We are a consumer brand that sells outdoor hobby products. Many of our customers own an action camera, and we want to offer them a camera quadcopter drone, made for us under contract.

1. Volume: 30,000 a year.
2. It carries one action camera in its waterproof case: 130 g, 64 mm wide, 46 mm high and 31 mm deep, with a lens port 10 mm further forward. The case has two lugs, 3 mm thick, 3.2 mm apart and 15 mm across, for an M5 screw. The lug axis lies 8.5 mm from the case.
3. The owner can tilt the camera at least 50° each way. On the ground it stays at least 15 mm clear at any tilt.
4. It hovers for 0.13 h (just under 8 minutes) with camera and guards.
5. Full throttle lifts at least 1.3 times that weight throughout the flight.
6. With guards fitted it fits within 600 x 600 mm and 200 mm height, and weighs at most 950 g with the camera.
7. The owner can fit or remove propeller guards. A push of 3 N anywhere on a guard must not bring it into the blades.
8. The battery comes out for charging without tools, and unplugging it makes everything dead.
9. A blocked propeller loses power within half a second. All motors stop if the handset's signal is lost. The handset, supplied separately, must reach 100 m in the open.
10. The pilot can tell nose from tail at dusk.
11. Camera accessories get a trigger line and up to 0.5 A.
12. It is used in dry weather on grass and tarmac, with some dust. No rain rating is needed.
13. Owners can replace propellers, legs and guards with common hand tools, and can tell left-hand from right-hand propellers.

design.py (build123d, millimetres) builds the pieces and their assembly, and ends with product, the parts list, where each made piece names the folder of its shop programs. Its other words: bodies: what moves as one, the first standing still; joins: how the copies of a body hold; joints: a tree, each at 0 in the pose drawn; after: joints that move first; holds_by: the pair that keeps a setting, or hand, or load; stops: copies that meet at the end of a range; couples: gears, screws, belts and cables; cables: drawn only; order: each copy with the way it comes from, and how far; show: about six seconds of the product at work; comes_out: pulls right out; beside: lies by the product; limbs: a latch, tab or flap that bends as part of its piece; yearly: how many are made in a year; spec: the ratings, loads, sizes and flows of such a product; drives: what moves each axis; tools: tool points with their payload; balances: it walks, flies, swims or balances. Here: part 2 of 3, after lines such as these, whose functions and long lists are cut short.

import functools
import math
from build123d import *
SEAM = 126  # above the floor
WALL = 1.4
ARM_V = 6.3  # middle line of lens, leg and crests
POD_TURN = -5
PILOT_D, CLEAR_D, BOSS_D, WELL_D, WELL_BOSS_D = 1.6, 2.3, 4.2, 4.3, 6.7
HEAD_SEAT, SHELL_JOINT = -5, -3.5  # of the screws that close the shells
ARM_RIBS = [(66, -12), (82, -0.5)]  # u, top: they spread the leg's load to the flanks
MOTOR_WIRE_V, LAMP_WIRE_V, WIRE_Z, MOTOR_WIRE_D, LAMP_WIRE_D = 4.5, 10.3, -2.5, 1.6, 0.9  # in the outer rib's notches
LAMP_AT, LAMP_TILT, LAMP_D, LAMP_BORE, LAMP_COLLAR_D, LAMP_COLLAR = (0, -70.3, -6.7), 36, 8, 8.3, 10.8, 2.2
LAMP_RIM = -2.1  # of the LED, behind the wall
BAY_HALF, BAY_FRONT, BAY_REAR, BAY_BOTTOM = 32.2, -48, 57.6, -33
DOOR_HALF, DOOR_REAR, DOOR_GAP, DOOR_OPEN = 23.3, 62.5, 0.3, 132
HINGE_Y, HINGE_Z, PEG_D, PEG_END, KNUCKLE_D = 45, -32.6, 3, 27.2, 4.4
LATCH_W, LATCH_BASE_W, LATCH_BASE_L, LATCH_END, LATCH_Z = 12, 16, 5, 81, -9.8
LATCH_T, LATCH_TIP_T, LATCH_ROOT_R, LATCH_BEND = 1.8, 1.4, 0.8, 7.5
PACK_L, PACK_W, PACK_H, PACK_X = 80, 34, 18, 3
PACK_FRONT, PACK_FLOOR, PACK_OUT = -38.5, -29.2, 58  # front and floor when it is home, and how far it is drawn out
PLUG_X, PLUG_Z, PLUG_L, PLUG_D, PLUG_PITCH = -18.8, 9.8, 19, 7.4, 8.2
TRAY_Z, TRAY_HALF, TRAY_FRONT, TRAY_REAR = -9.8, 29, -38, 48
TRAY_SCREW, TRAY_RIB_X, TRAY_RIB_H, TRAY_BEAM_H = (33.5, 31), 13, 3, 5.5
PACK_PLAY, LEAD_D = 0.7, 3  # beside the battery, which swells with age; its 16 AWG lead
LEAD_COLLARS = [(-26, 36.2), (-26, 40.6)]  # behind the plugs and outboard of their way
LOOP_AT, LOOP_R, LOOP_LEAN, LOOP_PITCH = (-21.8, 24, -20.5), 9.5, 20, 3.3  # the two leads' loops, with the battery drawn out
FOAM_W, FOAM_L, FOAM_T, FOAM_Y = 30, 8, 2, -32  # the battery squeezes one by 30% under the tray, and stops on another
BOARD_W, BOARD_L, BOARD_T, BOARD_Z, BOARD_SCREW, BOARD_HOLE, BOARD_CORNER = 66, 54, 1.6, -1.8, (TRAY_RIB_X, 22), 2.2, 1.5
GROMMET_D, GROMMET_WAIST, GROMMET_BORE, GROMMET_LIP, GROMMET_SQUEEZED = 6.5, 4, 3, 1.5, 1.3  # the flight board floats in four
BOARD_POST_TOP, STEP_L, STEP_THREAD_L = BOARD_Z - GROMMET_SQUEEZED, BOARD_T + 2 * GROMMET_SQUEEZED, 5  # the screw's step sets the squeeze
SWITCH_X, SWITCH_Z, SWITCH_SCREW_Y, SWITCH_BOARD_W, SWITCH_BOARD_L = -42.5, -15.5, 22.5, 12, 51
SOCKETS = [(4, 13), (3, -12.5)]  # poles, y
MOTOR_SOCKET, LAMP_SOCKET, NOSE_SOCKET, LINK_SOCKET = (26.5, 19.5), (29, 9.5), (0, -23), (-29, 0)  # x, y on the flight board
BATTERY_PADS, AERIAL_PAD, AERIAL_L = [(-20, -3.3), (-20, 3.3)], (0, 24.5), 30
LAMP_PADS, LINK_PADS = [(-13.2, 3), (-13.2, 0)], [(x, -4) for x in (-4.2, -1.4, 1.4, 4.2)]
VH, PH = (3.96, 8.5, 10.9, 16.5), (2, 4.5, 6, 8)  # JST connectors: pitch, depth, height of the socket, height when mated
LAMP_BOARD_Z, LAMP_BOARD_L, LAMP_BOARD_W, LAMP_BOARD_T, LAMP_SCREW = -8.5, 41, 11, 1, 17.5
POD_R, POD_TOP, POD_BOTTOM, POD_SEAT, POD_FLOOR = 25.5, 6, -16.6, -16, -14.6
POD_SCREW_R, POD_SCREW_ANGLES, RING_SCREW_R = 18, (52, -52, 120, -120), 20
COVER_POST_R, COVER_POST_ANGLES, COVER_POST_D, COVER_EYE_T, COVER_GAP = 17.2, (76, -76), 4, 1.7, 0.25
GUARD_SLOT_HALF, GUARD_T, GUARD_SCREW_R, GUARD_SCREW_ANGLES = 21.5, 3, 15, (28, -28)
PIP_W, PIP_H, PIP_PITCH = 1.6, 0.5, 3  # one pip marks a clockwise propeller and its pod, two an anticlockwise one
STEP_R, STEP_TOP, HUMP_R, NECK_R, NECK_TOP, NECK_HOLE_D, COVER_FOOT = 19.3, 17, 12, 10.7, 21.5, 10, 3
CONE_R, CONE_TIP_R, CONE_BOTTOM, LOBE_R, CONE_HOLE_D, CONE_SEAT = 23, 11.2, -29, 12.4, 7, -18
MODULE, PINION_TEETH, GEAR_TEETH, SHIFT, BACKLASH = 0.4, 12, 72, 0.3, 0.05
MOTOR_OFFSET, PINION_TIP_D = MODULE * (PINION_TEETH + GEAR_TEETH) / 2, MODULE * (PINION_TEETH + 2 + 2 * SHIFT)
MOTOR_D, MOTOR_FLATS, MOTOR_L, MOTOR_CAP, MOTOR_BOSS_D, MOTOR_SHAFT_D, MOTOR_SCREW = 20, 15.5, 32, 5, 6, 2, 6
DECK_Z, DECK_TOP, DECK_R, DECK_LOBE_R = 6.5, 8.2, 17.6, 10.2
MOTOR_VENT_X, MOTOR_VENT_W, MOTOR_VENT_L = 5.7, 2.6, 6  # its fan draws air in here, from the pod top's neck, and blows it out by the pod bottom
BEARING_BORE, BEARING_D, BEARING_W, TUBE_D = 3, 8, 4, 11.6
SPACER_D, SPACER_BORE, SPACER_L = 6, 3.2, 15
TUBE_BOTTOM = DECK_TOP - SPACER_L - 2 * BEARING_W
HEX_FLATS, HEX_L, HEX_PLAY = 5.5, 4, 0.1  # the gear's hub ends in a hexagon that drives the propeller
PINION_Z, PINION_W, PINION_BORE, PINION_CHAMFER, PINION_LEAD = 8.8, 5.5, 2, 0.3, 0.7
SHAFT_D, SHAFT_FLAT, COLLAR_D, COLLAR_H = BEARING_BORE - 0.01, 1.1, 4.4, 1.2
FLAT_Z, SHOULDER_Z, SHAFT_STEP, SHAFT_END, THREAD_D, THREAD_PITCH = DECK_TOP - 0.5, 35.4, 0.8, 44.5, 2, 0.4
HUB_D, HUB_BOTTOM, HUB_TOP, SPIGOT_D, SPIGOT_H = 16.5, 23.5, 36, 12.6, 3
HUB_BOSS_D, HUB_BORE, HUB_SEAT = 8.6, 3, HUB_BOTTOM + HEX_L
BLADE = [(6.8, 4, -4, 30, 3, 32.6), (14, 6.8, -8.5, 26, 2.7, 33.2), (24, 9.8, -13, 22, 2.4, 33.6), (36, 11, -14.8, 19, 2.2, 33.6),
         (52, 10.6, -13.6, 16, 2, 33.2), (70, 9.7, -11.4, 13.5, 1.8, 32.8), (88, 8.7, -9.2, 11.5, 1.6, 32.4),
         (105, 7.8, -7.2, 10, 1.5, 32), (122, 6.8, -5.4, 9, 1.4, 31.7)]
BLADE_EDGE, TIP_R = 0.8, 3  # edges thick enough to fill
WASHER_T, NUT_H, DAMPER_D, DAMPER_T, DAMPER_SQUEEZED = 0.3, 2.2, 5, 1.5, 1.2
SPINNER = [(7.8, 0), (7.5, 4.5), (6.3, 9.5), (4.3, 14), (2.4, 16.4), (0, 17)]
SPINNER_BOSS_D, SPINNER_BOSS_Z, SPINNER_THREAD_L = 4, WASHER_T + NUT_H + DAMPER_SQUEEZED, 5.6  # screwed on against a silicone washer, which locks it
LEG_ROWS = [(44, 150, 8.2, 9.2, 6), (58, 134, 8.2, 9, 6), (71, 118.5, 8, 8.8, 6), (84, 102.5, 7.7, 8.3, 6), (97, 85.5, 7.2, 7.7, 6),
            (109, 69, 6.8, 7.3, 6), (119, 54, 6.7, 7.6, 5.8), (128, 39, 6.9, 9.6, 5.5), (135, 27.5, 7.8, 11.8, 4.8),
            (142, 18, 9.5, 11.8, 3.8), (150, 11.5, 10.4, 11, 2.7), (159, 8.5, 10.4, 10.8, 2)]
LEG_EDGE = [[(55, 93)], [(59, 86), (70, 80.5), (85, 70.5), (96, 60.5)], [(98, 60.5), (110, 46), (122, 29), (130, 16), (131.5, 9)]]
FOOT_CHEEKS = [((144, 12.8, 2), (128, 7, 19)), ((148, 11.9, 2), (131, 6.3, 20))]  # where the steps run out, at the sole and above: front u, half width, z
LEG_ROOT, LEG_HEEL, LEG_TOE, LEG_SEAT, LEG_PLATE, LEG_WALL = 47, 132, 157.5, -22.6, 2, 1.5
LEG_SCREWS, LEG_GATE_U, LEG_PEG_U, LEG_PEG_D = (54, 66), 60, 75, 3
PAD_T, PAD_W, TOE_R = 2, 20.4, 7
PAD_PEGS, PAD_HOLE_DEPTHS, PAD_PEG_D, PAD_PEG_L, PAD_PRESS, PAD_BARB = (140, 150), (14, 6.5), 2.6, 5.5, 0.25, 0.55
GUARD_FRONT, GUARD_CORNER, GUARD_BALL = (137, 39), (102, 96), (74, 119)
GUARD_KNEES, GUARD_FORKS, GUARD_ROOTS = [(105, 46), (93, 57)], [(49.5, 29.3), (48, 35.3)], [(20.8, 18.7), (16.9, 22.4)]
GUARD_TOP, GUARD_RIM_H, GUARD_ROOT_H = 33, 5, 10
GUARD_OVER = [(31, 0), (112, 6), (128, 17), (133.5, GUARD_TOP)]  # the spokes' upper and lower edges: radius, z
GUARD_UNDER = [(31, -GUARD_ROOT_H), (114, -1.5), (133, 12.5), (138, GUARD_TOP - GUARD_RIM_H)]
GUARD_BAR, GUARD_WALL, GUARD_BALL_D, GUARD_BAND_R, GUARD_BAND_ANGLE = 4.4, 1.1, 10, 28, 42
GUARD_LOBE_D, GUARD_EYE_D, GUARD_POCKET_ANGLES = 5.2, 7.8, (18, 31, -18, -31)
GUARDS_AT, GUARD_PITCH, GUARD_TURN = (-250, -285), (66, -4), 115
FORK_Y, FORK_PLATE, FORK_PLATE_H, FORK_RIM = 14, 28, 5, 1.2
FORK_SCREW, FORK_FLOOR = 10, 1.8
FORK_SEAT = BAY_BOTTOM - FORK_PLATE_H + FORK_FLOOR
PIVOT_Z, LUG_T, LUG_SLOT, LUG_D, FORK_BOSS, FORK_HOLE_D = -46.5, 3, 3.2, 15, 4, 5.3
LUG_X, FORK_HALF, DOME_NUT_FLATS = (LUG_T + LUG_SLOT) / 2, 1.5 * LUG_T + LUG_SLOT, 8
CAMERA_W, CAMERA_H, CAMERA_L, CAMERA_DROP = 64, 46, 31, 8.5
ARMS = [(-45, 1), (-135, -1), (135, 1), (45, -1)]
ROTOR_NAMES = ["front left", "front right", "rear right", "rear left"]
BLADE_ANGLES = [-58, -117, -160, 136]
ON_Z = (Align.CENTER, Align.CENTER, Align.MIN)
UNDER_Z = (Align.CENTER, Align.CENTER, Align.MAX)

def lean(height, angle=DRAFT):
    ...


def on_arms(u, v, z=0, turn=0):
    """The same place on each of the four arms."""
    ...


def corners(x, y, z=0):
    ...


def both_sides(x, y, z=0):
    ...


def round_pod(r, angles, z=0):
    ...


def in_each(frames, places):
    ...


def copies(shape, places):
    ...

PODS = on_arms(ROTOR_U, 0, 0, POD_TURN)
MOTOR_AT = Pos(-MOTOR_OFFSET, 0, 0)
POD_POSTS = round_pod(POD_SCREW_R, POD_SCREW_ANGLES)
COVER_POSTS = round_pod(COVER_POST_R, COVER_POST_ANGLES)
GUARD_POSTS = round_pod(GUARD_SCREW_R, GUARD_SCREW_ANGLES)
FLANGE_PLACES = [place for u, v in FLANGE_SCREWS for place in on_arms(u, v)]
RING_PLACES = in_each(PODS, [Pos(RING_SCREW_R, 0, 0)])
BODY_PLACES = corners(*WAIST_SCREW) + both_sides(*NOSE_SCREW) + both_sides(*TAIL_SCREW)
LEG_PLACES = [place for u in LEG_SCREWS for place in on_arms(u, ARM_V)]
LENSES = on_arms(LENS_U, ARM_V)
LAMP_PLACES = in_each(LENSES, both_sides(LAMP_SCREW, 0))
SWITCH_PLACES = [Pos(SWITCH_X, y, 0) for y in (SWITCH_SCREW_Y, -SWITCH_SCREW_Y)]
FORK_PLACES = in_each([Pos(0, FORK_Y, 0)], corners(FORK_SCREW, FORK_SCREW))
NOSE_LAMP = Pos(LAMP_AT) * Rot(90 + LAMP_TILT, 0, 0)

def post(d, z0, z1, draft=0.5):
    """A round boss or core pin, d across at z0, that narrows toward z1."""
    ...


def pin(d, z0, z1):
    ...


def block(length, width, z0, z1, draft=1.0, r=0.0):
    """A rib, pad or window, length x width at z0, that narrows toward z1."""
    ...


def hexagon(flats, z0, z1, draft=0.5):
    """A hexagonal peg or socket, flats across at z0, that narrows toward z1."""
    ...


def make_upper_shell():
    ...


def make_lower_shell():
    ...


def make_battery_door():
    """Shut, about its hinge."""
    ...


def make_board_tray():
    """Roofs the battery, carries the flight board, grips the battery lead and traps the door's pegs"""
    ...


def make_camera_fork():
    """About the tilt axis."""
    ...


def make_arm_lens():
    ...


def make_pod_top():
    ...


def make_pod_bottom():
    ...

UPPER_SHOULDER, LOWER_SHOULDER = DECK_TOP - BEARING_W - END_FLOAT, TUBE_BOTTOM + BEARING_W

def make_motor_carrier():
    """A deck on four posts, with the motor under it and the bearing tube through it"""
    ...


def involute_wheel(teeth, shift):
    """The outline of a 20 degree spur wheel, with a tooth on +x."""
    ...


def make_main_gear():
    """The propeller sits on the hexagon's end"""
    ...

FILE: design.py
@functools.cache
def make_pinion():
    """Its teeth are pointed at the end that enters the gear"""
    with BuildPart() as pinion:
        extrude(involute_wheel(PINION_TEETH, SHIFT), PINION_W)
        Cone(PINION_TIP_D / 2 - PINION_LEAD + PINION_W, PINION_TIP_D / 2 - PINION_LEAD, PINION_W, align=ON_Z, mode=Mode.INTERSECT)
        Cylinder(PINION_BORE / 2, PINION_W, align=ON_Z, mode=Mode.SUBTRACT)
        Cone(PINION_BORE / 2 + PINION_CHAMFER, PINION_BORE / 2, PINION_CHAMFER, align=ON_Z, mode=Mode.SUBTRACT)
    return pinion.part


@functools.cache
def make_rotor_shaft():
    """The flat keys it to the gear; the nut clamps propeller, gear, both inner rings and the spacer against the collar"""
    r, foot = SHAFT_D / 2, TUBE_BOTTOM - COLLAR_H
    with BuildPart() as shaft:
        with BuildSketch(Plane.XZ):
            Polygon((0, foot), (COLLAR_D / 2 - 0.3, foot), (COLLAR_D / 2, foot + 0.3), (COLLAR_D / 2, TUBE_BOTTOM), (r, TUBE_BOTTOM),
                    (r, SHOULDER_Z - SHAFT_STEP), (THREAD_D / 2, SHOULDER_Z), (THREAD_D / 2, SHAFT_END - 0.3), (THREAD_D / 2 - 0.3, SHAFT_END),
                    (0, SHAFT_END), align=None)
        revolve(axis=Axis.Z)
        with Locations((SHAFT_FLAT, 0, FLAT_Z)):
            Box(SHAFT_D, SHAFT_D, SHAFT_END, align=(Align.MIN, Align.CENTER, Align.MIN), mode=Mode.SUBTRACT)
    return shaft.part


def camber_line(row):
    """Trailing edge, crown and leading edge of a blade section, as (y, z)."""
    r, lead, trail, angle, thick, z = row
    drop = (lead - trail) * math.tan(math.radians(angle))
    return (trail, z - drop), (0.58 * lead + 0.42 * trail, z - 0.42 * drop + 0.045 * (lead - trail)), (lead, z)


def blade(pips):
    with BuildPart() as part:
        for row in BLADE:
            top, under = ([(y, z + side * t / 2) for (y, z), t in zip(camber_line(row), (BLADE_EDGE, row[4], BLADE_EDGE))] for side in (1, -1))
            with BuildSketch(Plane.YZ.offset(row[0])):
                with BuildLine():
                    Spline(*top)
                    Line(top[2], under[2])
                    Spline(*under[::-1])
                    Line(under[0], top[0])
                make_face()
        loft()
        r, lead, trail = BLADE[-1][:3]
        with BuildSketch() as plan:  # rounds the tip
            Polygon((0, -40), (r - 12, trail - 3), (r - 0.1, trail + 0.5), (r - 0.1, lead - 0.5), (r - 12, lead + 3), (0, 40), align=None)
            fillet(plan.vertices().group_by(Axis.X)[-1], TIP_R)
        extrude(amount=HUB_TOP + 5, mode=Mode.INTERSECT)
        r, thick, crown = BLADE[2][0], BLADE[2][4], camber_line(BLADE[2])[1][1]
        with Locations(*[(r + 1 + n * PIP_PITCH, 0) for n in range(pips)]):
            add(block(PIP_W, PIP_W, crown, crown + thick / 2 + PIP_H, 3))
    return part.part


HUB_WAIST = (HUB_BOTTOM + HUB_TOP) / 2


def anticlockwise_propeller(pips):
    with BuildPart() as propeller:
        add([post(HUB_D, HUB_WAIST, z, 1) for z in (HUB_BOTTOM, HUB_TOP)])
        with PolarLocations(0, 2):
            add(blade(pips))
        with BuildPart(mode=Mode.SUBTRACT):  # the hub is cored from below, between four ribs
            add(post(HUB_D - 3.4, HUB_BOTTOM, HUB_TOP - 1.8, 0.6))
            add(post(HUB_BOSS_D, HUB_BOTTOM, HUB_TOP, -0.6), mode=Mode.SUBTRACT)
            with PolarLocations(0, 2, angular_range=180):
                add(block(HUB_D, 1.1, HUB_BOTTOM + 1, HUB_TOP, -0.7), mode=Mode.SUBTRACT)
        add(pin(SPIGOT_D, HUB_TOP, HUB_TOP + SPIGOT_H))
        chamfer(propeller.edges().group_by(Axis.Z)[-1], 0.3)
        add(post(SPIGOT_D - 3, HUB_TOP, HUB_TOP + SPIGOT_H, -2), mode=Mode.SUBTRACT)
        flats = HEX_FLATS + HEX_PLAY  # the gear's hexagon drives it, and the shaft centres it over 7 mm
        add([hexagon(flats, HUB_BOTTOM, HUB_SEAT), hexagon(flats + 0.6, HUB_BOTTOM, HUB_BOTTOM + 0.4, 45), pin(HUB_BORE, HUB_SEAT, HUB_TOP)], mode=Mode.SUBTRACT)
    return propeller.part


@functools.cache
def make_propeller_ccw():
    return anticlockwise_propeller(pips=2)


@functools.cache
def make_propeller_cw():
    with BuildPart() as propeller:
        add(anticlockwise_propeller(pips=1))
        mirror(about=Plane.XZ, mode=Mode.REPLACE)
    return propeller.part


def spinner_outline():
    with BuildPart() as bullet:
        with BuildSketch(Plane.XZ):
            with BuildLine():
                Spline(*SPINNER, tangents=((-0.03, 1), (-1, 0)))
                Polyline(SPINNER[-1], (0, 0), SPINNER[0])
            make_face()
        revolve(axis=Axis.Z)
    return bullet.part


@functools.cache
def make_spinner():
    bore, boss, roof = SPIGOT_D / 2 + 0.1, SPINNER_BOSS_D / 2, SPINNER[-1][1] - 4
    with BuildPart() as spinner:
        add(spinner_outline())
        with BuildSketch(Plane.XZ):
            with BuildLine():
                ThreePointArc((boss + 1.1, roof), (4.8, 9.2), (bore - 0.1, SPIGOT_H + 0.5))
                Polyline((bore - 0.1, SPIGOT_H + 0.5), (bore, SPIGOT_H), (bore, 0.3), (bore + 0.3, 0), (0, 0), (0, SPINNER_BOSS_Z),
                         (boss, SPINNER_BOSS_Z), (boss + 0.1, roof), (boss + 1.1, roof))
            make_face()
        revolve(axis=Axis.Z, mode=Mode.SUBTRACT)
        add(post(PILOT_D, SPINNER_BOSS_Z + SPINNER_THREAD_L, roof + 2), mode=Mode.SUBTRACT)
        add(pin(THREAD_D, SPINNER_BOSS_Z, SPINNER_BOSS_Z + SPINNER_THREAD_L), mode=Mode.SUBTRACT)
    return spinner.part


# ---------------------------------------------------------------- legs and guards

LEG_TOP = SEAM + LEG_SEAT


def leg_body(hollow=False):
    """A channel that opens toward the belly, with two steps along each shoulder; or the room in it."""
    with BuildPart() as body:
        for u, top, shoulder, edge, step in LEG_ROWS:
            low = max(top - 48 - max(0, 90 - u), -3)
            if hollow:
                half = [(edge - LEG_WALL, low - 1), (shoulder - LEG_WALL, top - 2.4 * step - 0.6), (shoulder - 3.7, top - 1.2 - 0.3 * step)]
            else:
                half = [(edge, low), (shoulder, top - 2 * step), (shoulder - 1.1, top - 1.9 * step), (shoulder - 1.3, top - step),
                        (shoulder - 2.3, top - 0.9 * step), (shoulder - 2.5, top)]
            with BuildSketch(Plane.YZ.offset(u)):
                Polygon(*half, *[(-y, z) for y, z in half[::-1]], align=None)
        loft()
        inset = LEG_WALL * hollow
        with BuildPart(Pos(LEG_TOE - 60, 0, 0), mode=Mode.INTERSECT):  # rounds the toe and stops at the belly
            add(block(120 - 2 * inset, 23.6 - 2 * inset, -2, LEG_TOP - LEG_PLATE * hollow, 0.7, TOE_R + 2 - inset))
        for rows in FOOT_CHEEKS[:1] if hollow else FOOT_CHEEKS:
            for u, half, z in rows:
                with BuildSketch(Plane.XY.offset(z)):
                    with Locations((u - inset, 0)):
                        Rectangle(u - LEG_HEEL + 8, 2 * (half - 1.2 * inset), align=(Align.MAX, Align.CENTER))
            loft(ruled=True)
        if hollow:
            add([Pos(u, 0, 0) * post(PAD_PEG_D + 2.2, PAD_T, 30, -0.9) for u in PAD_PEGS], mode=Mode.SUBTRACT)
    return body.part


def beneath_leg():
    """All that lies beyond the leg's open edge and under its foot."""
    with BuildPart() as part:
        with BuildSketch(Plane.XZ):
            with BuildLine():
                root, thigh, shin = LEG_EDGE
                Polyline(thigh[0], *root, (LEG_ROOT, LEG_TOP), (0, LEG_TOP), (0, -40), (200, -40), (200, PAD_T), (LEG_HEEL, PAD_T), shin[-1])
                Spline(*thigh)
                Line(thigh[-1], shin[0])
                Spline(*shin)
            make_face()
        extrude(amount=50, both=True)
    return part.part


def leg_holes():
    return ([Pos(u, 0, 0) * pin(CLEAR_D, LEG_TOP - LEG_PLATE, LEG_TOP) for u in LEG_SCREWS]
            + [Pos(LEG_PEG_U, 0, 0) * pin(LEG_PEG_D + 0.2, LEG_TOP - LEG_PLATE, LEG_TOP)]
            + [Pos(u, 0, 0) * post(PAD_PEG_D, PAD_T, PAD_T + depth, 0.6) for u, depth in zip(PAD_PEGS, PAD_HOLE_DEPTHS)])


@functools.cache
def make_leg():
    with BuildPart() as leg:
        add(leg_body())
        add(beneath_leg(), mode=Mode.SUBTRACT)
        add(leg_body(True), mode=Mode.SUBTRACT)
        add(leg_holes(), mode=Mode.SUBTRACT)
    return leg.part


@functools.cache
def make_foot_pad():
    """About its heel."""
    with BuildPart() as pad:
        with BuildSketch() as sole:
            Rectangle(LEG_TOE - 1 - LEG_HEEL, PAD_W, align=(Align.MIN, Align.CENTER))
            fillet(sole.vertices().group_by(Axis.X)[-1], TOE_R)
        extrude(amount=PAD_T)
        with Locations(*[(u - LEG_HEEL, 0) for u in PAD_PEGS]):  # pegs with two ring barbs, the second of which leads in
            add(pin(PAD_PEG_D + PAD_PRESS, PAD_T, PAD_T + PAD_PEG_L - 1))
            for z, taper in ((PAD_T + 2, 11), (PAD_T + PAD_PEG_L - 1, 22)):
                add(post(PAD_PEG_D + PAD_BARB, z, z + 1, taper))
    return pad.part


def mitred(points, distance):
    """The outline at a distance outside an anticlockwise run of points; where the run doubles back, it ends square."""
    run, out = [Vector(p) for p in points], []
    for a, b, c in zip(run[-1:] + run, run, run[1:] + run[:1]):
        m, n = ((q - p).cross(Vector(0, 0, 1)).normalized() for p, q in ((a, b), (b, c)))
        out += [b + m * distance, b + n * distance] if a == c else [b + (m + n) * distance / (1 + m.dot(n))]
    return out


def guard_dish(profile, inset=0.0):
    """All that lies above one of the guard's dished faces."""
    with BuildPart() as dish:
        with BuildSketch(Plane.XZ):
            Polygon(*mitred([(-inset, profile[0][1]), *profile, (200, profile[-1][1]), (200, 100), (-inset, 100)], -inset), align=None)
        revolve(axis=Axis.Z)
    return dish.part


def guard_bars(points, bottom, inset):
    """Drafted bars along a run of points."""
    with BuildPart() as bars:
        for z in (bottom, GUARD_TOP + 1):
            with BuildSketch(Plane.XY.offset(z)):
                Polygon(*mitred(points, GUARD_BAR / 2 - inset + math.copysign(lean(z, 0.55), z)), align=None)
        loft(ruled=True)
    return bars.part


def guard_frame(inset=0.0):
    """Band, forked spokes and rim; or the channels in them."""
    low, knees, band = -GUARD_ROOT_H - 1, GUARD_KNEES, GUARD_BAND_ANGLE - 5 * inset
    spoke = guard_bars([GUARD_ROOTS[0], knees[0], GUARD_FRONT, knees[0], *GUARD_FORKS, knees[1], GUARD_CORNER, knees[1], GUARD_ROOTS[1]], low, inset)
    half = [GUARD_FRONT, GUARD_CORNER, GUARD_BALL]
    rim = [(x, -y) for x, y in half[::-1]] + half
    with BuildPart() as frame:
        with BuildSketch(Plane.XZ.rotated((0, 0, -band))):
            with Locations((GUARD_BAND_R, low)):
                Trapezoid(GUARD_BAR - 0.2 - 2 * inset, 1 - low, 90.6, align=(Align.CENTER, Align.MIN))
        revolve(axis=Axis.Z, revolution_arc=2 * band)
        if inset:  # one rib runs from the fork to the root, where two would leave slits too narrow to mould, and two brace the band
            apex, root = ((Vector(a) + Vector(b)) / 2 for a, b in (GUARD_FORKS, GUARD_ROOTS))
            spoke -= Plane((apex + root) / 2, x_dir=apex - root) * block((apex - root).length + 3, 1.3, low, GUARD_RIM_H, 0.55)
            add(copies(block(GUARD_BAR, GUARD_WALL, low, GUARD_RIM_H, 0.55), round_pod(GUARD_BAND_R, (12, -12))), mode=Mode.SUBTRACT)
        add([spoke, spoke.mirror(Plane.XZ)])
        add(guard_dish(GUARD_UNDER, inset), mode=Mode.INTERSECT)
        add(guard_dish(GUARD_OVER), mode=Mode.SUBTRACT)
        add(guard_bars(rim + rim[-2:0:-1], GUARD_TOP - GUARD_RIM_H + inset, inset))
    return frame.part


GUARD_BALLS = [Pos(GUARD_BALL[0], side * GUARD_BALL[1], GUARD_TOP - GUARD_RIM_H / 2) for side in (1, -1)]


def guard_pockets():
    return copies(block(3.4, 4, 0, -GUARD_T / 2, 3), round_pod(POD_R - 2.5, GUARD_POCKET_ANGLES))


@functools.cache
def make_guard():
    """Its root goes through the pod's slot: two eyes snap round the carrier's posts, and two screws draw its lobes up to the carrier."""
    eyes = [place.position for place in POD_POSTS[:2]]
    with BuildPart() as guard:
        add(guard_frame())
        add(guard_frame(GUARD_WALL), mode=Mode.SUBTRACT)
        with BuildSketch(Plane.XY.offset(-GUARD_T)):
            Circle(POD_R + 1)
            Circle(POD_SCREW_R + 1, mode=Mode.SUBTRACT)
            with Locations(*eyes):
                Circle(GUARD_EYE_D / 2)
            with Locations((eyes[0].X - 2.2, 0)):
                Rectangle(POD_R, 2 * GUARD_SLOT_HALF - 1, align=(Align.MIN, Align.CENTER), mode=Mode.INTERSECT)
            with Locations(*eyes):
                Circle(BOSS_D / 2 + 0.15, mode=Mode.SUBTRACT)
                Rectangle(5, BOSS_D - 0.5, align=(Align.MAX, Align.CENTER), mode=Mode.SUBTRACT)
            with Locations((RING_SCREW_R - 5, 0)):  # clears the ring's screw boss
                SlotCenterToCenter(7, 2 * GUARD_POSTS[0].position.Y - GUARD_LOBE_D, mode=Mode.SUBTRACT)
            with Locations(*[place.position for place in GUARD_POSTS]):
                with Locations((3.5, 0)):
                    SlotCenterToCenter(7, GUARD_LOBE_D)
                Circle(CLEAR_D / 2, mode=Mode.SUBTRACT)
        extrude(amount=GUARD_T)
        add(guard_pockets(), mode=Mode.SUBTRACT)
        with Locations(*GUARD_BALLS):
            Sphere(GUARD_BALL_D / 2, rotation=(0, 0, -45))
            Sphere(GUARD_BALL_D / 2 - 2, mode=Mode.SUBTRACT)
            add(post(GUARD_BALL_D - 4, 0, GUARD_BALL_D, -1), mode=Mode.SUBTRACT)
        split(bisect_by=Plane.XY.offset(GUARD_TOP), keep=Keep.BOTTOM)
    return guard.part


# ---------------------------------------------------------------- boards

def bare_board(width, length, thickness, *holes):
    """holes: (diameter, places) for screws, and the larger ones for wires and legs"""
    with BuildPart() as board:
        with BuildSketch():
            RectangleRounded(width, length, BOARD_CORNER)
            for d, places in holes:
                with Locations(*places):
                    Circle(d / 2, mode=Mode.SUBTRACT)
        extrude(amount=thickness)
    return board.part


@functools.cache
def make_flight_board():
    motor_pins = in_each(corners(*MOTOR_SOCKET), [Pos(0, side * VH[0] / 2, 0) for side in (1, -1)])
    return bare_board(BOARD_W, BOARD_L, BOARD_T, (GROMMET_WAIST, corners(*BOARD_SCREW)), (3, BATTERY_PADS), (1.7, motor_pins))


@functools.cache
def make_switch_board():
    return bare_board(SWITCH_BOARD_L, SWITCH_BOARD_W, BOARD_T, (BOARD_HOLE, both_sides(SWITCH_SCREW_Y, 0)), (1.5, both_sides(4.1, 0)))


@functools.cache
def make_lamp_board():
    return bare_board(LAMP_BOARD_L, LAMP_BOARD_W, LAMP_BOARD_T, (BOARD_HOLE, both_sides(LAMP_SCREW, 0)))


# ---------------------------------------------------------------- bought parts

@functools.cache
def make_motor():
    with BuildPart() as motor:
        for less, top, length in ((0, 0, MOTOR_L - MOTOR_CAP), (0.4, MOTOR_CAP - MOTOR_L, MOTOR_CAP)):
            with BuildSketch(Plane.XY.offset(top)):
                Circle((MOTOR_D - less) / 2)
                Rectangle(MOTOR_FLATS - less, MOTOR_D, mode=Mode.INTERSECT)
            extrude(amount=-length)
        fillet(motor.faces().sort_by(Axis.Z)[-1].edges(), 0.8)
        add([pin(MOTOR_BOSS_D, 0, 1.5), pin(MOTOR_BOSS_D, -MOTOR_L, -MOTOR_L - 1.5)])
        add(pin(MOTOR_SHAFT_D + 0.04, -3, 2), mode=Mode.SUBTRACT)
        with Locations((0, MOTOR_SCREW), (0, -MOTOR_SCREW)):
            add(pin(2, 0, -3.5), mode=Mode.SUBTRACT)
        with Locations(*both_sides(MOTOR_VENT_X - 0.4, 0)):  # the fan's inlets and outlets
            add(block(MOTOR_VENT_W - 0.4, MOTOR_VENT_L, 0, -2, 0, 1), mode=Mode.SUBTRACT)
        with Locations(*[(0, side * MOTOR_D / 2, MOTOR_CAP + 3 - MOTOR_L) for side in (1, -1)]):
            Box(8, 5, 3, mode=Mode.SUBTRACT)
        with Locations(*[(-MOTOR_FLATS / 2, y, 1.5 - MOTOR_L) for y in (2, -2)]):  # terminals
            Box(3.6, 1.8, 0.4)
    return motor.part


@functools.cache
def make_motor_shaft():
    with BuildPart() as shaft:
        add(pin(MOTOR_SHAFT_D, -3, PINION_Z - DECK_Z))
        add(pin(MOTOR_SHAFT_D + 0.04, PINION_Z - DECK_Z, PINION_Z + PINION_W - DECK_Z))  # knurled end
        chamfer(shaft.edges().group_by(Axis.Z)[-1], 0.2)
    return shaft.part


def ring(outer, inner, height):
    with BuildPart() as part:
        Cylinder(outer / 2, height, align=ON_Z)
        Cylinder(inner / 2, height, align=ON_Z, mode=Mode.SUBTRACT)
    return part.part


@functools.cache
def make_bearing_outer():
    with BuildPart() as part:
        add(ring(BEARING_D, BEARING_D - 1.2, BEARING_W))
        add(Pos(0, 0, 0.3) * ring(BEARING_D - 1, BEARING_BORE + 1.45, BEARING_W - 0.6))  # balls and shields
    return part.part


@functools.cache
def make_bearing_inner():
    return ring(BEARING_BORE + 1.4, BEARING_BORE, BEARING_W)


@functools.cache
def screw(d, length, pointed=True):
    """A pan head with a cross recess."""
    head_d, head_h = 1.9 * d, (0.83 if pointed else 0.76) * d
    with BuildPart() as part:
        Cylinder(head_d / 2, head_h, align=ON_Z)
        fillet(part.edges().group_by(Axis.Z)[-1], 0.35 * d)
        with Locations((0, 0, head_h)):
            with PolarLocations(0, 2, angular_range=180):
                Box(d, 0.22 * d, 0.9 * d, mode=Mode.SUBTRACT)
        tip = 0.8 * d if pointed else 0.12 * d
        add(pin(d, 0, tip - length))
        add(post(d, tip - length, -length, 26 if pointed else 45))
    return part.part


@functools.cache
def make_grommet():
    """About the board's underside"""
    with BuildPart() as grommet:
        add([pin(GROMMET_D, -GROMMET_LIP, 0), pin(GROMMET_WAIST, 0, BOARD_T), pin(GROMMET_D, BOARD_T, BOARD_T + GROMMET_LIP)])
        fillet([grommet.edges().group_by(Axis.Z)[end][0] for end in (0, -1)], 0.4)
        add(pin(GROMMET_BORE, -GROMMET_LIP, BOARD_T + GROMMET_LIP), mode=Mode.SUBTRACT)
    return grommet.part


@functools.cache
def make_step_screw():
    """A washer head, a plain step and a thread-forming tip"""
    with BuildPart() as part:
        add([pin(GROMMET_D, 0, 0.6), pin(GROMMET_BORE, 0, -STEP_L), Pos(0, 0, 0.6) * screw(2, 0.6 + STEP_L + STEP_THREAD_L)])
    return part.part


@functools.cache
def make_bearing_spacer():
    with BuildPart() as sleeve:
        add(ring(SPACER_D, SPACER_BORE, SPACER_L))
        chamfer(sleeve.edges().filter_by(GeomType.CIRCLE), 0.15)
    return sleeve.part


@functools.cache
def nut(d, flats, height, dome_h=0.0):
    with BuildPart() as part:
        with BuildSketch():
            RegularPolygon(flats / 2, 6, major_radius=False)
        extrude(amount=height)
        if dome_h:
            add(pin(flats - 0.4, height, dome_h))
            fillet(part.edges().group_by(Axis.Z)[-1], flats / 2 - 0.4)
        add(pin(d, 0, 0.6 * dome_h or height), mode=Mode.SUBTRACT)
    return part.part


@functools.cache
def make_lock_nut():
    with BuildPart() as part:
        add(nut(THREAD_D, 4, 1.6))
        with Locations((0, 0, 1.6)):  # the nylon ring's collar
            Cone(1.9, 1.6, 0.6, align=ON_Z)
            Cylinder(THREAD_D / 2, 0.6, align=ON_Z, mode=Mode.SUBTRACT)
    return part.part


@functools.cache
def make_nose_lamp():
    with BuildPart() as lamp:
        add(pin(LAMP_D, LAMP_RIM, LAMP_COLLAR + LAMP_D / 2))
        fillet(lamp.edges().group_by(Axis.Z)[-1], LAMP_D / 2 - 0.1)
        add(pin(LAMP_D + 1, LAMP_RIM, LAMP_RIM - 1))
        with Locations(*both_sides(1.27, 0)):
            add(pin(0.5, LAMP_RIM - 1, LAMP_RIM - 5))
    return lamp.part


@functools.cache
def socket(poles, series):
    """A shrouded header with a keyway, as it stands on its board."""
    pitch, depth, height, mated = series
    with BuildPart() as part:
        Box(pitch * (poles - 1) + 3.9, depth, height, align=ON_Z)
        add(plug(poles, series, 0), mode=Mode.SUBTRACT)
    return part.part


@functools.cache
def plug(poles, series, grip=0.04):
    pitch, depth, height, mated = series
    with BuildPart(Plane.XY.offset(1.5)) as part:
        Box(pitch * (poles - 1) + 2.8 + grip, depth - 1.2, mated - 1.5, align=ON_Z)
        with Locations((0, depth / 2 - 0.6, 0)):  # key
            Box(1.2, 1.2, mated - 1.5, align=ON_Z)
    return part.part


SWITCH_L, SWITCH_W, SWITCH_H, SWITCH_LEVER, SWITCH_TRAVEL = 8.6, 4.4, 4.5, 4, 2


@functools.cache
def make_switch_body():
    with BuildPart() as body:
        Box(SWITCH_L, SWITCH_W, SWITCH_H, align=ON_Z)
        with Locations((0, 0, SWITCH_H)):
            Box(3.5 + SWITCH_TRAVEL, 3.1, 2, mode=Mode.SUBTRACT)
    return body.part


@functools.cache
def make_switch_lever():
    with BuildPart() as lever:
        with Locations((-SWITCH_TRAVEL / 2, 0, SWITCH_H - 0.95)):
            Box(3.5, 3, SWITCH_LEVER + 0.95, align=ON_Z)
    return lever.part


@functools.cache
def make_battery():
    """From the middle of its front end's lower edge."""
    with BuildPart() as pack:
        Box(PACK_W, PACK_L, PACK_H, align=(Align.CENTER, Align.MIN, Align.MIN))
        fillet(pack.edges(), 2)
    return pack.part


@functools.cache
def make_battery_pad():
    with BuildPart() as pad:
        Box(FOAM_W, FOAM_L, FOAM_T, align=UNDER_Z)
    return pad.part


@functools.cache
def power_plug(side):
    """Half of a shrouded two-pole banana pair, from the face where the two meet."""
    with BuildPart() as part:
        with Locations(*both_sides(PLUG_PITCH / 2, 0)):
            add(pin(PLUG_D, 0, PLUG_L))
            for k in range(4):  # grip ribs
                add(Pos(0, 0, PLUG_L - 2.5 - 2 * k) * ring(PLUG_D + 1, PLUG_D - 0.6, 0.8), mode=Mode.SUBTRACT)
        add(block(PLUG_PITCH, 3, 0, PLUG_L, 0))
        with Locations((side * PLUG_PITCH / 2, 0)):  # one pin and one socket, so that it fits one way only
            add(pin(3.54, 0, -8))
        with Locations((-side * PLUG_PITCH / 2, 0)):
            add(pin(3.5, 0, 8), mode=Mode.SUBTRACT)
    return part.part


@functools.cache
def make_aerial():
    with BuildPart() as aerial:
        Cylinder(0.6, AERIAL_L, align=ON_Z)
    return aerial.part


@functools.cache
def make_balance_plug():
    with BuildPart() as part:
        Box(9.8, 4, 7.7, align=ON_Z)
        with GridLocations(2.5, 0, 3, 1):
            Box(1, 1, 5, align=ON_Z, mode=Mode.SUBTRACT)
    return part.part


@functools.cache
def make_camera():
    """An action camera in its waterproof case, hung head down from the tilt axis."""
    front = -CAMERA_L / 2
    with BuildPart() as camera:
        with Locations((0, 0, -CAMERA_DROP)):
            Box(CAMERA_W, CAMERA_L, CAMERA_H, align=UNDER_Z)
        fillet(camera.edges().filter_by(Axis.Y), 6)
        fillet(camera.faces().filter_by(Axis.Y).edges(), 2)
        with BuildSketch(Plane.XZ.offset(-front - 3)):  # lens port
            with Locations((-14.5, -37.5)):
                RectangleRounded(33, 32, 5)
        extrude(amount=13)
        with BuildSketch(Plane.XZ.offset(-front + 10)):
            with Locations((-14.5, -37.5)):
                RectangleRounded(24, 23, 2)
                Circle(7, mode=Mode.SUBTRACT)
                Circle(4.5)
        extrude(amount=-1.2, mode=Mode.SUBTRACT)
        with BuildSketch(Plane.XZ.offset(-front)):  # mode button
            with Locations((16.5, -23)):
                Circle(5.5)
        extrude(amount=4)
        with BuildSketch(Plane.XZ.offset(-front)):  # display
            with Locations((17.5, -38)):
                Rectangle(12.5, 15)
        extrude(amount=-0.6, mode=Mode.SUBTRACT)
        with Locations((CAMERA_W / 2, 6, -33)):  # catch of the back door
            Box(4, 12, 26)
        with Locations((16, 0, -CAMERA_DROP - CAMERA_H)):  # shutter button
            Cylinder(6, 4)
        with BuildSketch(Plane.YZ.offset(LUG_X), Plane.YZ.offset(-LUG_X)):
            Circle(LUG_D / 2)
            Rectangle(LUG_D, CAMERA_DROP, align=(Align.CENTER, Align.MAX))
            Circle(FORK_HOLE_D / 2, mode=Mode.SUBTRACT)
        extrude(amount=LUG_T / 2, both=True)
    return camera.part


# ---------------------------------------------------------------- where things stand

STANCE = Rot(0, 0, 180)
UP = STANCE * Pos(0, 0, SEAM)
FLIP = Rot(180, 0, 0)
DRIVES = [UP * pod for pod in PODS]
ROTORS = [UP * Pos(pod.position) * Rot(0, 0, angle) for pod, angle in zip(PODS, BLADE_ANGLES)]
MOTORS = [drive * MOTOR_AT * Pos(0, 0, DECK_Z) for drive in DRIVES]
RATIO = GEAR_TEETH / PINION_TEETH
PINIONS = [drive * MOTOR_AT * Pos(0, 0, PINION_Z) * Rot(0, 0, 180 / PINION_TEETH - RATIO * (angle - way - hand * POD_TURN - 180))
           for drive, angle, (way, hand) in zip(DRIVES, BLADE_ANGLES, ARMS)]
BEARINGS = [Pos(0, 0, z) for z in (DECK_TOP - BEARING_W, TUBE_BOTTOM)]
HINGE, PIVOT = UP * Pos(0, HINGE_Y, HINGE_Z), UP * Pos(0, FORK_Y, PIVOT_Z)
OPEN_DOOR = HINGE * Rot(-DOOR_OPEN, 0, 0)
PACK = UP * Pos(PACK_X, PACK_FRONT + PACK_OUT, PACK_FLOOR)
POWER_PAIR = PACK * Pos(PLUG_X - PACK_X, PACK_L - PLUG_L - 4, PLUG_Z) * Rot(-90, 0, 90)
BALANCE_X = 10
BALANCE = PACK * Pos(BALANCE_X, PACK_L + 5, 3)
BOARD_TOP = UP * Pos(0, 0, BOARD_Z + BOARD_T)
# Pole 1 of every motor and lamp socket is plus, and lies on its own -x: the rear sockets are turned round
QUARTERS = [(math.copysign(1, pod.position.X), math.copysign(1, pod.position.Y)) for pod in PODS]
MOTOR_SOCKETS, LAMP_SOCKETS = ([BOARD_TOP * Pos(i * x, j * y, 0) * Rot(0, 0, -90 * j) for i, j in QUARTERS] for x, y in (MOTOR_SOCKET, LAMP_SOCKET))
LAMP_SOCKETS.append(BOARD_TOP * Pos(NOSE_SOCKET) * Rot(0, 0, 180))
LINK = BOARD_TOP * Pos(LINK_SOCKET) * Rot(0, 0, 90)
SWITCH_FACE = UP * Pos(SWITCH_X, 0, SWITCH_Z) * Rot(0, 0, 90) * FLIP
LAMP_BOARDS = [UP * lens * Pos(0, 0, LAMP_BOARD_Z + LAMP_BOARD_T) * FLIP for lens in LENSES]
GUARDS = [STANCE * Pos(*GUARDS_AT, GUARD_TOP) * Rot(0, 0, GUARD_TURN) * Pos(Vector(GUARD_PITCH) * k) * FLIP for k in range(4)]


def heads(places, z, down=False):
    """Screws whose heads bear at that height, driven from above or, with down, from below."""
    return [UP * place * Pos(0, 0, z) * (FLIP if down else Pos()) for place in places]

SHORT_SCREWS = {"shell": heads(FLANGE_PLACES + RING_PLACES, HEAD_SEAT, True), "lamp": heads(LAMP_PLACES, LAMP_BOARD_Z + LAMP_BOARD_T),
                "switch": heads(SWITCH_PLACES, SWITCH_Z + BOARD_T), "tray": heads(corners(*TRAY_SCREW), TRAY_Z + WALL),
                "fork": heads(FORK_PLACES, FORK_SEAT - FORK_FLOOR, True)}
LONG_SCREWS = {"shell": heads(BODY_PLACES, HEAD_SEAT, True), "pod": heads(in_each(PODS, POD_POSTS), CONE_SEAT, True),
               "leg": heads(LEG_PLACES, LEG_SEAT - LEG_PLATE, True), "cover": heads(in_each(PODS, COVER_POSTS), COVER_FOOT - COVER_EYE_T, True),
               "guard": heads(in_each(PODS, GUARD_POSTS), 0, True)}  # these wait in their bosses until a guard is fitted

if __name__ == "__main__":
    washer, damper = ring(5, 2.2, WASHER_T), ring(DAMPER_D, THREAD_D + 0.2, DAMPER_T)
    assembly = Compound(children=[
        UP * make_lower_shell(),  # Lower shell-1
        UP * make_upper_shell(),  # Upper shell-1
        UP * make_board_tray(),  # Board tray-1
        UP * Pos(PACK_X, FOAM_Y, TRAY_Z) * make_battery_pad(),  # Battery pad-1
        UP * Pos(PACK_X, PACK_FRONT - FOAM_T, PACK_FLOOR + PACK_H / 2) * Rot(90, 0, 0) * make_battery_pad(),  # Battery pad-2
        OPEN_DOOR * make_battery_door(),  # Battery door-1
        *copies(make_leg(), in_each([STANCE], on_arms(0, ARM_V))),  # Leg
        *copies(make_foot_pad(), in_each([STANCE], on_arms(LEG_HEEL, ARM_V))),  # Foot pad
        *[UP * lens * make_arm_lens() for lens in LENSES],  # Arm lens
        *copies(make_lamp_board(), LAMP_BOARDS),  # Lamp board
        UP * NOSE_LAMP * make_nose_lamp(),  # Nose lamp-1
        *copies(make_pod_top(), DRIVES),  # Pod top
        *copies(make_pod_bottom(), DRIVES),  # Pod bottom
        *copies(make_motor_carrier(), DRIVES),  # Motor carrier
        *copies(make_motor(), MOTORS),  # Motor
        *copies(make_motor_shaft(), MOTORS),  # Motor shaft
        *copies(screw(2, 4, False), in_each(MOTORS, [Pos(0, y, DECK_TOP - DECK_Z) for y in (MOTOR_SCREW, -MOTOR_SCREW)])),  # Motor screw
        *copies(make_pinion(), PINIONS),  # Pinion
        *copies(make_bearing_outer(), in_each(DRIVES, BEARINGS)),  # Bearing outer ring
        *copies(make_bearing_inner(), in_each(ROTORS, BEARINGS)),  # Bearing inner ring
        *copies(make_bearing_spacer(), in_each(ROTORS, [Pos(0, 0, LOWER_SHOULDER)])),  # Bearing spacer
        *copies(make_rotor_shaft(), ROTORS),  # Rotor shaft
        *copies(make_main_gear(), ROTORS),  # Main gear
        *copies(make_propeller_cw(), ROTORS[0::2]),  # Propeller CW
        *copies(make_propeller_ccw(), ROTORS[1::2]),  # Propeller CCW
        *copies(washer, in_each(ROTORS, [Pos(0, 0, HUB_TOP)])),  # Propeller washer
        *copies(make_lock_nut(), in_each(ROTORS, [Pos(0, 0, HUB_TOP + WASHER_T)])),  # Propeller nut
        *copies(make_spinner(), in_each(ROTORS, [Pos(0, 0, HUB_TOP)])),  # Spinner
        *copies(damper, in_each(ROTORS, [Pos(0, 0, HUB_TOP + WASHER_T + NUT_H)])),  # Silicone washer
        UP * Pos(0, 0, BOARD_Z) * make_flight_board(),  # Flight board-1
        *copies(make_grommet(), heads(corners(*BOARD_SCREW), BOARD_Z)),  # Grommet
        *copies(make_step_screw(), heads(corners(*BOARD_SCREW), BOARD_POST_TOP + STEP_L)),  # Step screw
        BOARD_TOP * Pos(AERIAL_PAD) * make_aerial(),  # Aerial-1
        *copies(socket(2, VH), MOTOR_SOCKETS),  # Motor socket
        *copies(plug(2, VH), MOTOR_SOCKETS),  # Motor plug
        *copies(socket(2, PH), LAMP_SOCKETS),  # Lamp socket
        *copies(plug(2, PH), LAMP_SOCKETS),  # Lamp plug
        *copies(socket(4, PH), [LINK, SWITCH_FACE * Pos(SOCKETS[0][1], 0, 0)]),  # Four pole socket
        LINK * plug(4, PH),  # Link plug-1
        SWITCH_FACE * Pos(SOCKETS[1][1], 0, 0) * socket(3, PH),  # Three pole socket-1
        SWITCH_FACE * Pos(0, 0, -BOARD_T) * make_switch_board(),  # Switch board-1
        SWITCH_FACE * make_switch_body(),  # Switch-1
        SWITCH_FACE * make_switch_lever(),  # Switch lever-1
        PACK * make_battery(),  # Battery-1
        POWER_PAIR * power_plug(-1),  # Battery plug-1
        POWER_PAIR * FLIP * power_plug(1),  # Power plug-1
        BALANCE * make_balance_plug(),  # Balance plug-1
        PIVOT * make_camera_fork(),  # Camera fork-1
        PIVOT * make_camera(),  # Camera-1
        PIVOT * Pos(FORK_HALF, 0, 0) * Rot(0, 90, 0) * screw(5, 20, False),  # Camera screw-1
        PIVOT * Pos(-FORK_HALF, 0, 0) * Rot(0, -90, 90) * nut(5, DOME_NUT_FLATS, 4, 10),  # Camera nut-1
        *copies(screw(2, 6), sum(SHORT_SCREWS.values(), [])),  # Short screw
        *copies(screw(2, 8), sum(LONG_SCREWS.values(), [])),  # Long screw
        *copies(make_guard(), GUARDS),  # Guard
    ])


def made(name, material, finish="black plastic", **more):
    return {name: {"folder": name.lower().replace(" ", "_"), "material": material, "finish": finish, **more}}


def bought(name, sold_as, material, finish, grams, **more):
    return {name: {"bought": sold_as, "material": material, "finish": finish, "grams": grams, **more}}


def each(name, numbers=range(1, 5)):
    return [f"{name}-{k}" for k in numbers]


def screws(kind, use, pod=0):
    """The copies of the short or the long screw that serve one use; or those of them in one pod."""
    table = {"Short": SHORT_SCREWS, "Long": LONG_SCREWS}[kind]
    uses = [key for key, places in table.items() for _ in places]
    names = [f"{kind} screw-{k}" for k, key in enumerate(uses, 1) if key == use]
    return names[len(names) * (pod - 1) // 4:len(names) * pod // 4] if pod else names


def at(place, x=0.0, y=0.0, z=0.0):
    return [round(v, 2) for v in (place * Pos(x, y, z)).position]


def heading(place, x=0.0, y=0.0, z=0.0):
    return [round(v, 4) for v in (place * Pos(x, y, z)).position - place.position]


def put(names, direction=(0, 0, 1), travel=60):
    return {"put": [names] if isinstance(names, str) else names, "from": list(direction), "travel": travel}


def wire(d, colour, start, between, end, body="frame"):
    """A lead from one (point, direction) through free points to another."""
    points = [start[0], *between, end[0]]
    ways = [start[1], *[[round(v, 3) for v in ((Vector(c) - Vector(b)).normalized() + (Vector(b) - Vector(a)).normalized()).normalized()]
                        for a, b, c in zip(points, points[1:], points[2:])], end[1]]
    return {"d": d, "finish": f"{colour} rubber", "through": [[body, point, w] for point, w in zip(points, ways)]}


RISING, FALLING = [0, 0, 1], [0, 0, -1]
AFT, FORE, LEFT, RIGHT = heading(UP, y=1), heading(UP, y=-1), heading(UP, x=1), heading(UP, x=-1)


def arm_wires(k):
    """The motor's pair and the lamp's pair, along the channel of one arm."""
    hand, arm, out = ARMS[k][1], UP * Rot(0, 0, ARMS[k][0]), []
    notch = ARM_RIBS[-1][0]
    for side, colour, lamp_colour, pad in zip((-1, 1), (("red", "blue"), ("white", "black"))[k % 2], ("red", "black"), LAMP_PADS):
        run = [at(arm, u, hand * (MOTOR_WIRE_V + side * (MOTOR_WIRE_D / 2 + 0.05)), z) for u, z in ((138, -3.5), (100, WIRE_Z), (notch, WIRE_Z), (66, 0.5), (48, 11))]
        pole = side * VH[0] / 2
        over_plug = at(MOTOR_SOCKETS[k], pole - 3.5, 3.5 * math.prod(QUARTERS[k]), VH[3] + 5.5)
        out.append(wire(MOTOR_WIRE_D, colour, (at(MOTORS[k], -MOTOR_FLATS / 2 - 1.1, 2 * hand * side, 1.7 - MOTOR_L), RISING),
                        [*[at(MOTORS[k], -MOTOR_FLATS / 2 - x, 2 * hand * side, z) for x, z in ((1.3, -21), (3.2, -14.5))], *run, over_plug],
                        (at(MOTOR_SOCKETS[k], pole, 0, VH[3]), FALLING)))
        run = [at(arm, u, hand * v + side * (LAMP_WIRE_D / 2 + 0.1), z)
               for u, v, z in ((98, 9.5, WIRE_Z), (notch, LAMP_WIRE_V, WIRE_Z), (66, 11, 0), (42, 14, 8), (32, 14.2, 11))]
        out.append(wire(LAMP_WIRE_D, lamp_colour, (at(LAMP_BOARDS[k], *pad), RISING), run, (at(LAMP_SOCKETS[k], side, 0, PH[3]), FALLING)))
    return out


def lead_arc(body, centre, start, end):
    """Points of a lead round an upright circle, with angles that count forward from its top."""
    places = [UP * centre * Rot(angle, 0, 0) for angle in range(start, end + 1, 30)]
    return [[body, at(place, z=LOOP_R), heading(place, y=-1)] for place in places]


def power_lead(side, colour, pad, collar):
    """From the power plug through 95 mm of slack, an open loop that rolls beside the battery, then up through its collar and over the board.

    The loop lets battery and plugs come right out of the bay, and lies ahead of the plugs when they are home.
    """
    x, y = collar
    lane, high = -18 + 1.7 * side, 10 - 2 * side
    loop = Pos(LOOP_AT) * Pos(-side * LOOP_PITCH / 2, 0, 0) * Rot(0, LOOP_LEAN, 0)
    foot = (loop * Pos(0, 0, -LOOP_R)).position
    rise = Pos(foot.X, y - LOOP_R, foot.Z) * Rot(0, math.degrees(math.atan2(x - foot.X, TRAY_Z - foot.Z)), 0) * Pos(0, 0, LOOP_R)
    way = [*[(x, y, TRAY_Z + z) for z in (WALL + TRAY_RIB_H, 7)], ((x + lane) / 2, y - 7, high - 1), (lane, 22, high), (lane, pad[1] + 9, high + 1)]
    lead = wire(LEAD_D, colour, (at(UP, x, y, TRAY_Z), RISING), [at(UP, *point) for point in way], (at(UP, *pad, BOARD_Z + BOARD_T), FALLING))
    slack = [["battery", at(POWER_PAIR, side * PLUG_PITCH / 2, 0, -PLUG_L), FORE], *lead_arc("battery", loop, 0, 180), *lead_arc("frame", rise, 180, 270)]
    return lead | {"through": slack + lead["through"]}


def body_wires():
    out = []
    for side, colour, pad, collar in zip((1, -1), ("red", "black"), BATTERY_PADS, LEAD_COLLARS):
        x = side * PLUG_PITCH / 2
        z = PLUG_Z - x
        out.append(wire(LEAD_D, colour, (at(PACK, -3, PACK_L, z), AFT), [at(PACK, (PLUG_X - PACK_X - 3) / 2, PACK_L + 9, z)],
                        (at(POWER_PAIR, x, 0, PLUG_L), FORE), "battery"))
        out.append(power_lead(side, colour, pad, collar))
        out.append(wire(LAMP_WIRE_D, colour, (at(UP * NOSE_LAMP, side * 1.27, 0, LAMP_RIM - 5), heading(UP * NOSE_LAMP, z=-1)), [at(UP, side, -48, 7), at(UP, side, -29, 11.5)],
                        (at(LAMP_SOCKETS[4], -side, 0, PH[3]), FALLING)))
    for pole, (pad, colour) in enumerate(zip(LINK_PADS, ("yellow", "red", "black", "white"))):
        start = at(SWITCH_FACE, *pad, -BOARD_T)
        out.append(wire(LAMP_WIRE_D, colour, (start, RISING), [at(UP, -42, pad[0], 2), at(UP, -34, pad[0], 11.5)], (at(LINK, (pole - 1.5) * PH[0], 0, PH[3]), FALLING)))
    for x, colour in zip((-2.5, 0, 2.5), ("red", "white", "black")):
        out.append(wire(1, colour, (at(PACK, BALANCE_X + x, PACK_L, PACK_H - 2), AFT), [], (at(BALANCE, x, 0, 7.7), FALLING), "battery"))
    return out


def drive_parts(k):
    """What turns with rotor k, and the steps that build its drive."""
    propeller = f"Propeller {('CCW', 'CW')[k % 2]}-{(k + 1) // 2}"
    inner, outer = (each(f"Bearing {ring_name} ring", (2 * k - 1, 2 * k)) for ring_name in ("inner", "outer"))
    turning = [f"Rotor shaft-{k}", f"Main gear-{k}", propeller, f"Propeller washer-{k}", f"Propeller nut-{k}", f"Silicone washer-{k}", f"Spinner-{k}",
               f"Bearing spacer-{k}", *inner]
    # The gear's light press only keeps the shaft in while the propeller is off: the flat keys it and the nut holds it
    joins = [[outer[1], f"Motor carrier-{k}", "press"], [f"Main gear-{k}", f"Rotor shaft-{k}", "press"],
             [f"Pinion-{k}", f"Motor shaft-{k}", "press"], [f"Foot pad-{k}", f"Leg-{k}", "press"]]
    motor = [{"put": [f"Motor-{k}", f"Motor shaft-{k}"]}, put(f"Pinion-{k}", RISING, 15)]
    steps = [{"put": [f"Motor carrier-{k}"]}, put([outer[1], inner[1]], FALLING, 15), put(f"Rotor shaft-{k}", FALLING, 70),
             put(f"Bearing spacer-{k}", RISING, 60), put([outer[0], inner[0]], RISING, 45), put(f"Main gear-{k}", RISING, 40),
             put(f"@motor {k}", FALLING, 45), put(each("Motor screw", (2 * k - 1, 2 * k)), RISING, 15), put(screws("Long", "guard", k), FALLING, 30)]
    return turning, joins, [{"group": f"motor {k}", "steps": motor}, {"group": f"drive {k}", "steps": steps}]


TURNING, DRIVE_JOINS, DRIVE_GROUPS = zip(*[drive_parts(k) for k in range(1, 5)])
SPINS = [[0, 0, -hand] for _, hand in ARMS]  # diagonal rotors turn the same way
LATCH_ROOT = (0, BAY_REAR - HINGE_Y, LATCH_Z + LATCH_T / 2 - HINGE_Z)
SHUT = {"battery": -PACK_OUT, "door": DOOR_OPEN}
FLIGHT_SOCKETS = each("Motor socket") + each("Lamp socket", range(1, 6)) + ["Four pole socket-1"]
FLIGHT_PLUGS = each("Motor plug") + each("Lamp plug", range(1, 6)) + ["Link plug-1"]
SWITCH_PARTS = ["Four pole socket-2", "Three pole socket-1", "Switch-1"]

MOTOR_NAME = "brushed DC motor 180, 7.4 V 40 W, 45000 rpm, 0.17 ohm, vented can with fan, knurled shaft and suppression capacitor"
BEARING_NAME = "ball bearing 693ZZ, 3 x 8 x 4"
PACK_NAME = "lithium polymer battery pack 2S 7.4 V 2000 mAh 25C, with protection, keyed banana plug and balance plug"
SWITCH_NAME = "slide switch SPDT 0.3 A, 8.6 x 4.4, 2 mm travel"

product = {
    "name": "Camera quadcopter",
    "yearly": 30000,
    "pieces": {
        **made("Lower shell", "ABS"), **made("Upper shell", "ABS"), **made("Board tray", "ABS"), **made("Battery door", "ABS"),
        **made("Leg", "ABS"), **made("Foot pad", "TPE", "black rubber"), **made("Arm lens", "PC", "clear"),
        **made("Pod top", "ABS"), **made("Pod bottom", "ABS"), **made("Motor carrier", "PA6-GF30"),
        **made("Pinion", "brass C360", "brass"), **made("Main gear", "acetal (POM)", "white plastic"),
        **made("Rotor shaft", "stainless steel 304", "stainless steel",
               threads=[{"male": True, "d": THREAD_D, "pitch": THREAD_PITCH, "from": [0, 0, SHAFT_END], "to": [0, 0, SHOULDER_Z]}]),
        **made("Propeller CW", "ABS"), **made("Propeller CCW", "ABS"),
        **made("Spinner", "ABS", "chrome",
               threads=[{"male": False, "d": THREAD_D, "pitch": THREAD_PITCH, "from": [0, 0, SPINNER_BOSS_Z], "to": [0, 0, SPINNER_BOSS_Z + SPINNER_THREAD_L]}]),
        **made("Camera fork", "ABS"), **made("Guard", "PP"),
        **made("Flight board", "FR4", "green"), **made("Switch board", "FR4", "green"), **made("Lamp board", "FR4", "white"),
        **bought("Motor", MOTOR_NAME, "steel", "zinc steel", 31.5,
                 threads=[{"male": False, "d": 2, "pitch": 0.4, "from": [0, y, 0], "to": [0, y, -3.5]} for y in (MOTOR_SCREW, -MOTOR_SCREW)]),
        **bought("Motor shaft", MOTOR_NAME, "steel", "steel", 0.26),
        **bought("Bearing outer ring", BEARING_NAME, "steel", "steel", 0.6), **bought("Bearing inner ring", BEARING_NAME, "steel", "steel", 0.2),
        **bought("Bearing spacer", "aluminium round spacer M3 x 15, plain, outside 6", "aluminium", "plain aluminium", 0.82),
        **bought("Battery pad", "self-adhesive foam pad, 30 x 8 x 2", "foam", "black rubber", 0.05),
        **bought("Nose lamp", "white LED 8 mm, short dome, 20 mA", "PC", "clear", 0.5),
        **bought("Aerial", "quarter-wave wire aerial, 2.4 GHz", "copper", "white plastic", 0.15),
        **bought("Silicone washer", "silicone washer M2, 5 x 1.5", "silicone", "grey rubber", 0.03),
        **bought("Grommet", "silicone damping grommet for flight controllers, bore 3, for a 4 mm hole", "silicone", "grey rubber", 0.1),
        **bought("Step screw", "washer head shoulder screw for damping grommets, step 3 x 4.2, thread-forming 2 x 5", "steel", "zinc steel", 0.55,
                 threads=[{"male": True, "d": 2, "pitch": -0.8, "from": [0, 0, -STEP_L], "to": [0, 0, -STEP_L - STEP_THREAD_L]}]),
        **bought("Motor socket", "JST VH header, 2 poles, 10 A", "PA6", "white plastic", 0.6),
        **bought("Motor plug", "JST VH plug, 2 poles, 10 A", "PA6", "white plastic", 0.6),
        **bought("Lamp socket", "JST PH header, 2 poles", "PA6", "white plastic", 0.1),
        **bought("Lamp plug", "JST PH plug, 2 poles", "PA6", "white plastic", 0.1),
        **bought("Three pole socket", "JST PH header, 3 poles", "PA6", "white plastic", 0.15),
        **bought("Four pole socket", "JST PH header, 4 poles", "PA6", "white plastic", 0.2),
        **bought("Link plug", "JST PH plug, 4 poles", "PA6", "white plastic", 0.2),
        **bought("Switch", SWITCH_NAME, "steel", "zinc steel", 0.4), **bought("Switch lever", SWITCH_NAME, "acetal (POM)", "black plastic", 0.05),
        **bought("Battery", PACK_NAME, "PVC", "#1560d8 plastic", 96), **bought("Battery plug", PACK_NAME, "PA6", "#e03030 plastic", 3.5),
        **bought("Balance plug", PACK_NAME, "PA6", "white plastic", 0.5),
        **bought("Power plug", "polarised (keyed) shrouded banana plug 3.5 mm, 2 poles, 40 A", "PA6", "#e03030 plastic", 3.5),
        **bought("Camera", "action camera in its waterproof case, with its own cell", "PC", "dark grey plastic", 130),
        **bought("Motor screw", "pan head screw M2 x 4, cross recess, with a patch of thread locker", "steel", "zinc steel", 0.2,
                 threads=[{"male": True, "d": 2, "pitch": 0.4, "from": [0, 0, 0], "to": [0, 0, -4]}]),
        "Propeller washer": {"bought": "ISO7089 M2"}, "Propeller nut": {"bought": "ISO10511 M2"},
        "Camera screw": {"bought": "ISO7045 M5x20"}, "Camera nut": {"bought": "DIN1587 M5"},
        "Short screw": {"bought": "TAPPING 2x6"}, "Long screw": {"bought": "TAPPING 2x8"},
    },
    "bodies": {
        "frame": ["Lower shell-1"],
        **{f"{name} rotor": parts for name, parts in zip(ROTOR_NAMES, TURNING)},
        **{f"{name} armature": [f"Motor shaft-{k}", f"Pinion-{k}"] for k, name in enumerate(ROTOR_NAMES, 1)},
        # The power plug belongs to the frame's lead: it rides with the battery while mated, and is pulled once both are outside
        "door": ["Battery door-1"], "battery": ["Battery-1", "Battery plug-1", "Power plug-1", "Balance plug-1"],
        "camera": ["Camera-1"], "switch lever": ["Switch lever-1"],
    },
    "joins": [*sum(DRIVE_JOINS, []), ["Nose lamp-1", "Lower shell-1", "glue"], ["Battery pad-1", "Board tray-1", "glue"],
              ["Battery pad-2", "Lower shell-1", "glue"], ["Camera nut-1", "Camera fork-1", "press"],
              *[[name, "Flight board-1", "solder"] for name in (*FLIGHT_SOCKETS, "Aerial-1")], *[[name, "Switch board-1", "solder"] for name in SWITCH_PARTS],
              # The plugs hold by their sprung contacts and latches, and are pulled by hand
              ["Power plug-1", "Battery plug-1", "press"], *[[a, b, "press"] for a, b in zip(FLIGHT_PLUGS, FLIGHT_SOCKETS)]],
    "joints": [
        *[{"name": f"{name} rotor", "type": "hinge", "on": "frame", "moves": f"{name} rotor", "at": at(place), "axis": axis}
          for name, place, axis in zip(ROTOR_NAMES, ROTORS, SPINS)],
        *[{"name": f"{name} motor", "type": "hinge", "on": "frame", "moves": f"{name} armature", "at": at(place), "axis": axis}
          for name, place, axis in zip(ROTOR_NAMES, MOTORS, SPINS)],
        {"name": "battery", "type": "slide", "on": "frame", "moves": "battery", "at": at(PACK, z=PACK_H / 2), "axis": AFT,
         "range": [-PACK_OUT, 40], "comes_out": True},
        # The door has no stop of its own on the open side: it swings until it meets the camera
        {"name": "door", "type": "hinge", "on": "frame", "moves": "door", "at": at(HINGE), "axis": LEFT, "range": [-12, DOOR_OPEN],
         "after": {"battery": -PACK_OUT, "latch": LATCH_BEND}, "holds_by": ["Battery door-1", "Lower shell-1"]},
        {"name": "camera tilt", "type": "hinge", "on": "frame", "moves": "camera", "at": at(PIVOT), "axis": LEFT, "range": [-63, 65],
         "after": SHUT, "holds_by": ["Camera fork-1", "Camera-1"]},
        {"name": "switch", "type": "slide", "on": "frame", "moves": "switch lever", "at": at(SWITCH_FACE, z=SWITCH_H), "axis": AFT, "range": [0, SWITCH_TRAVEL]},
    ],
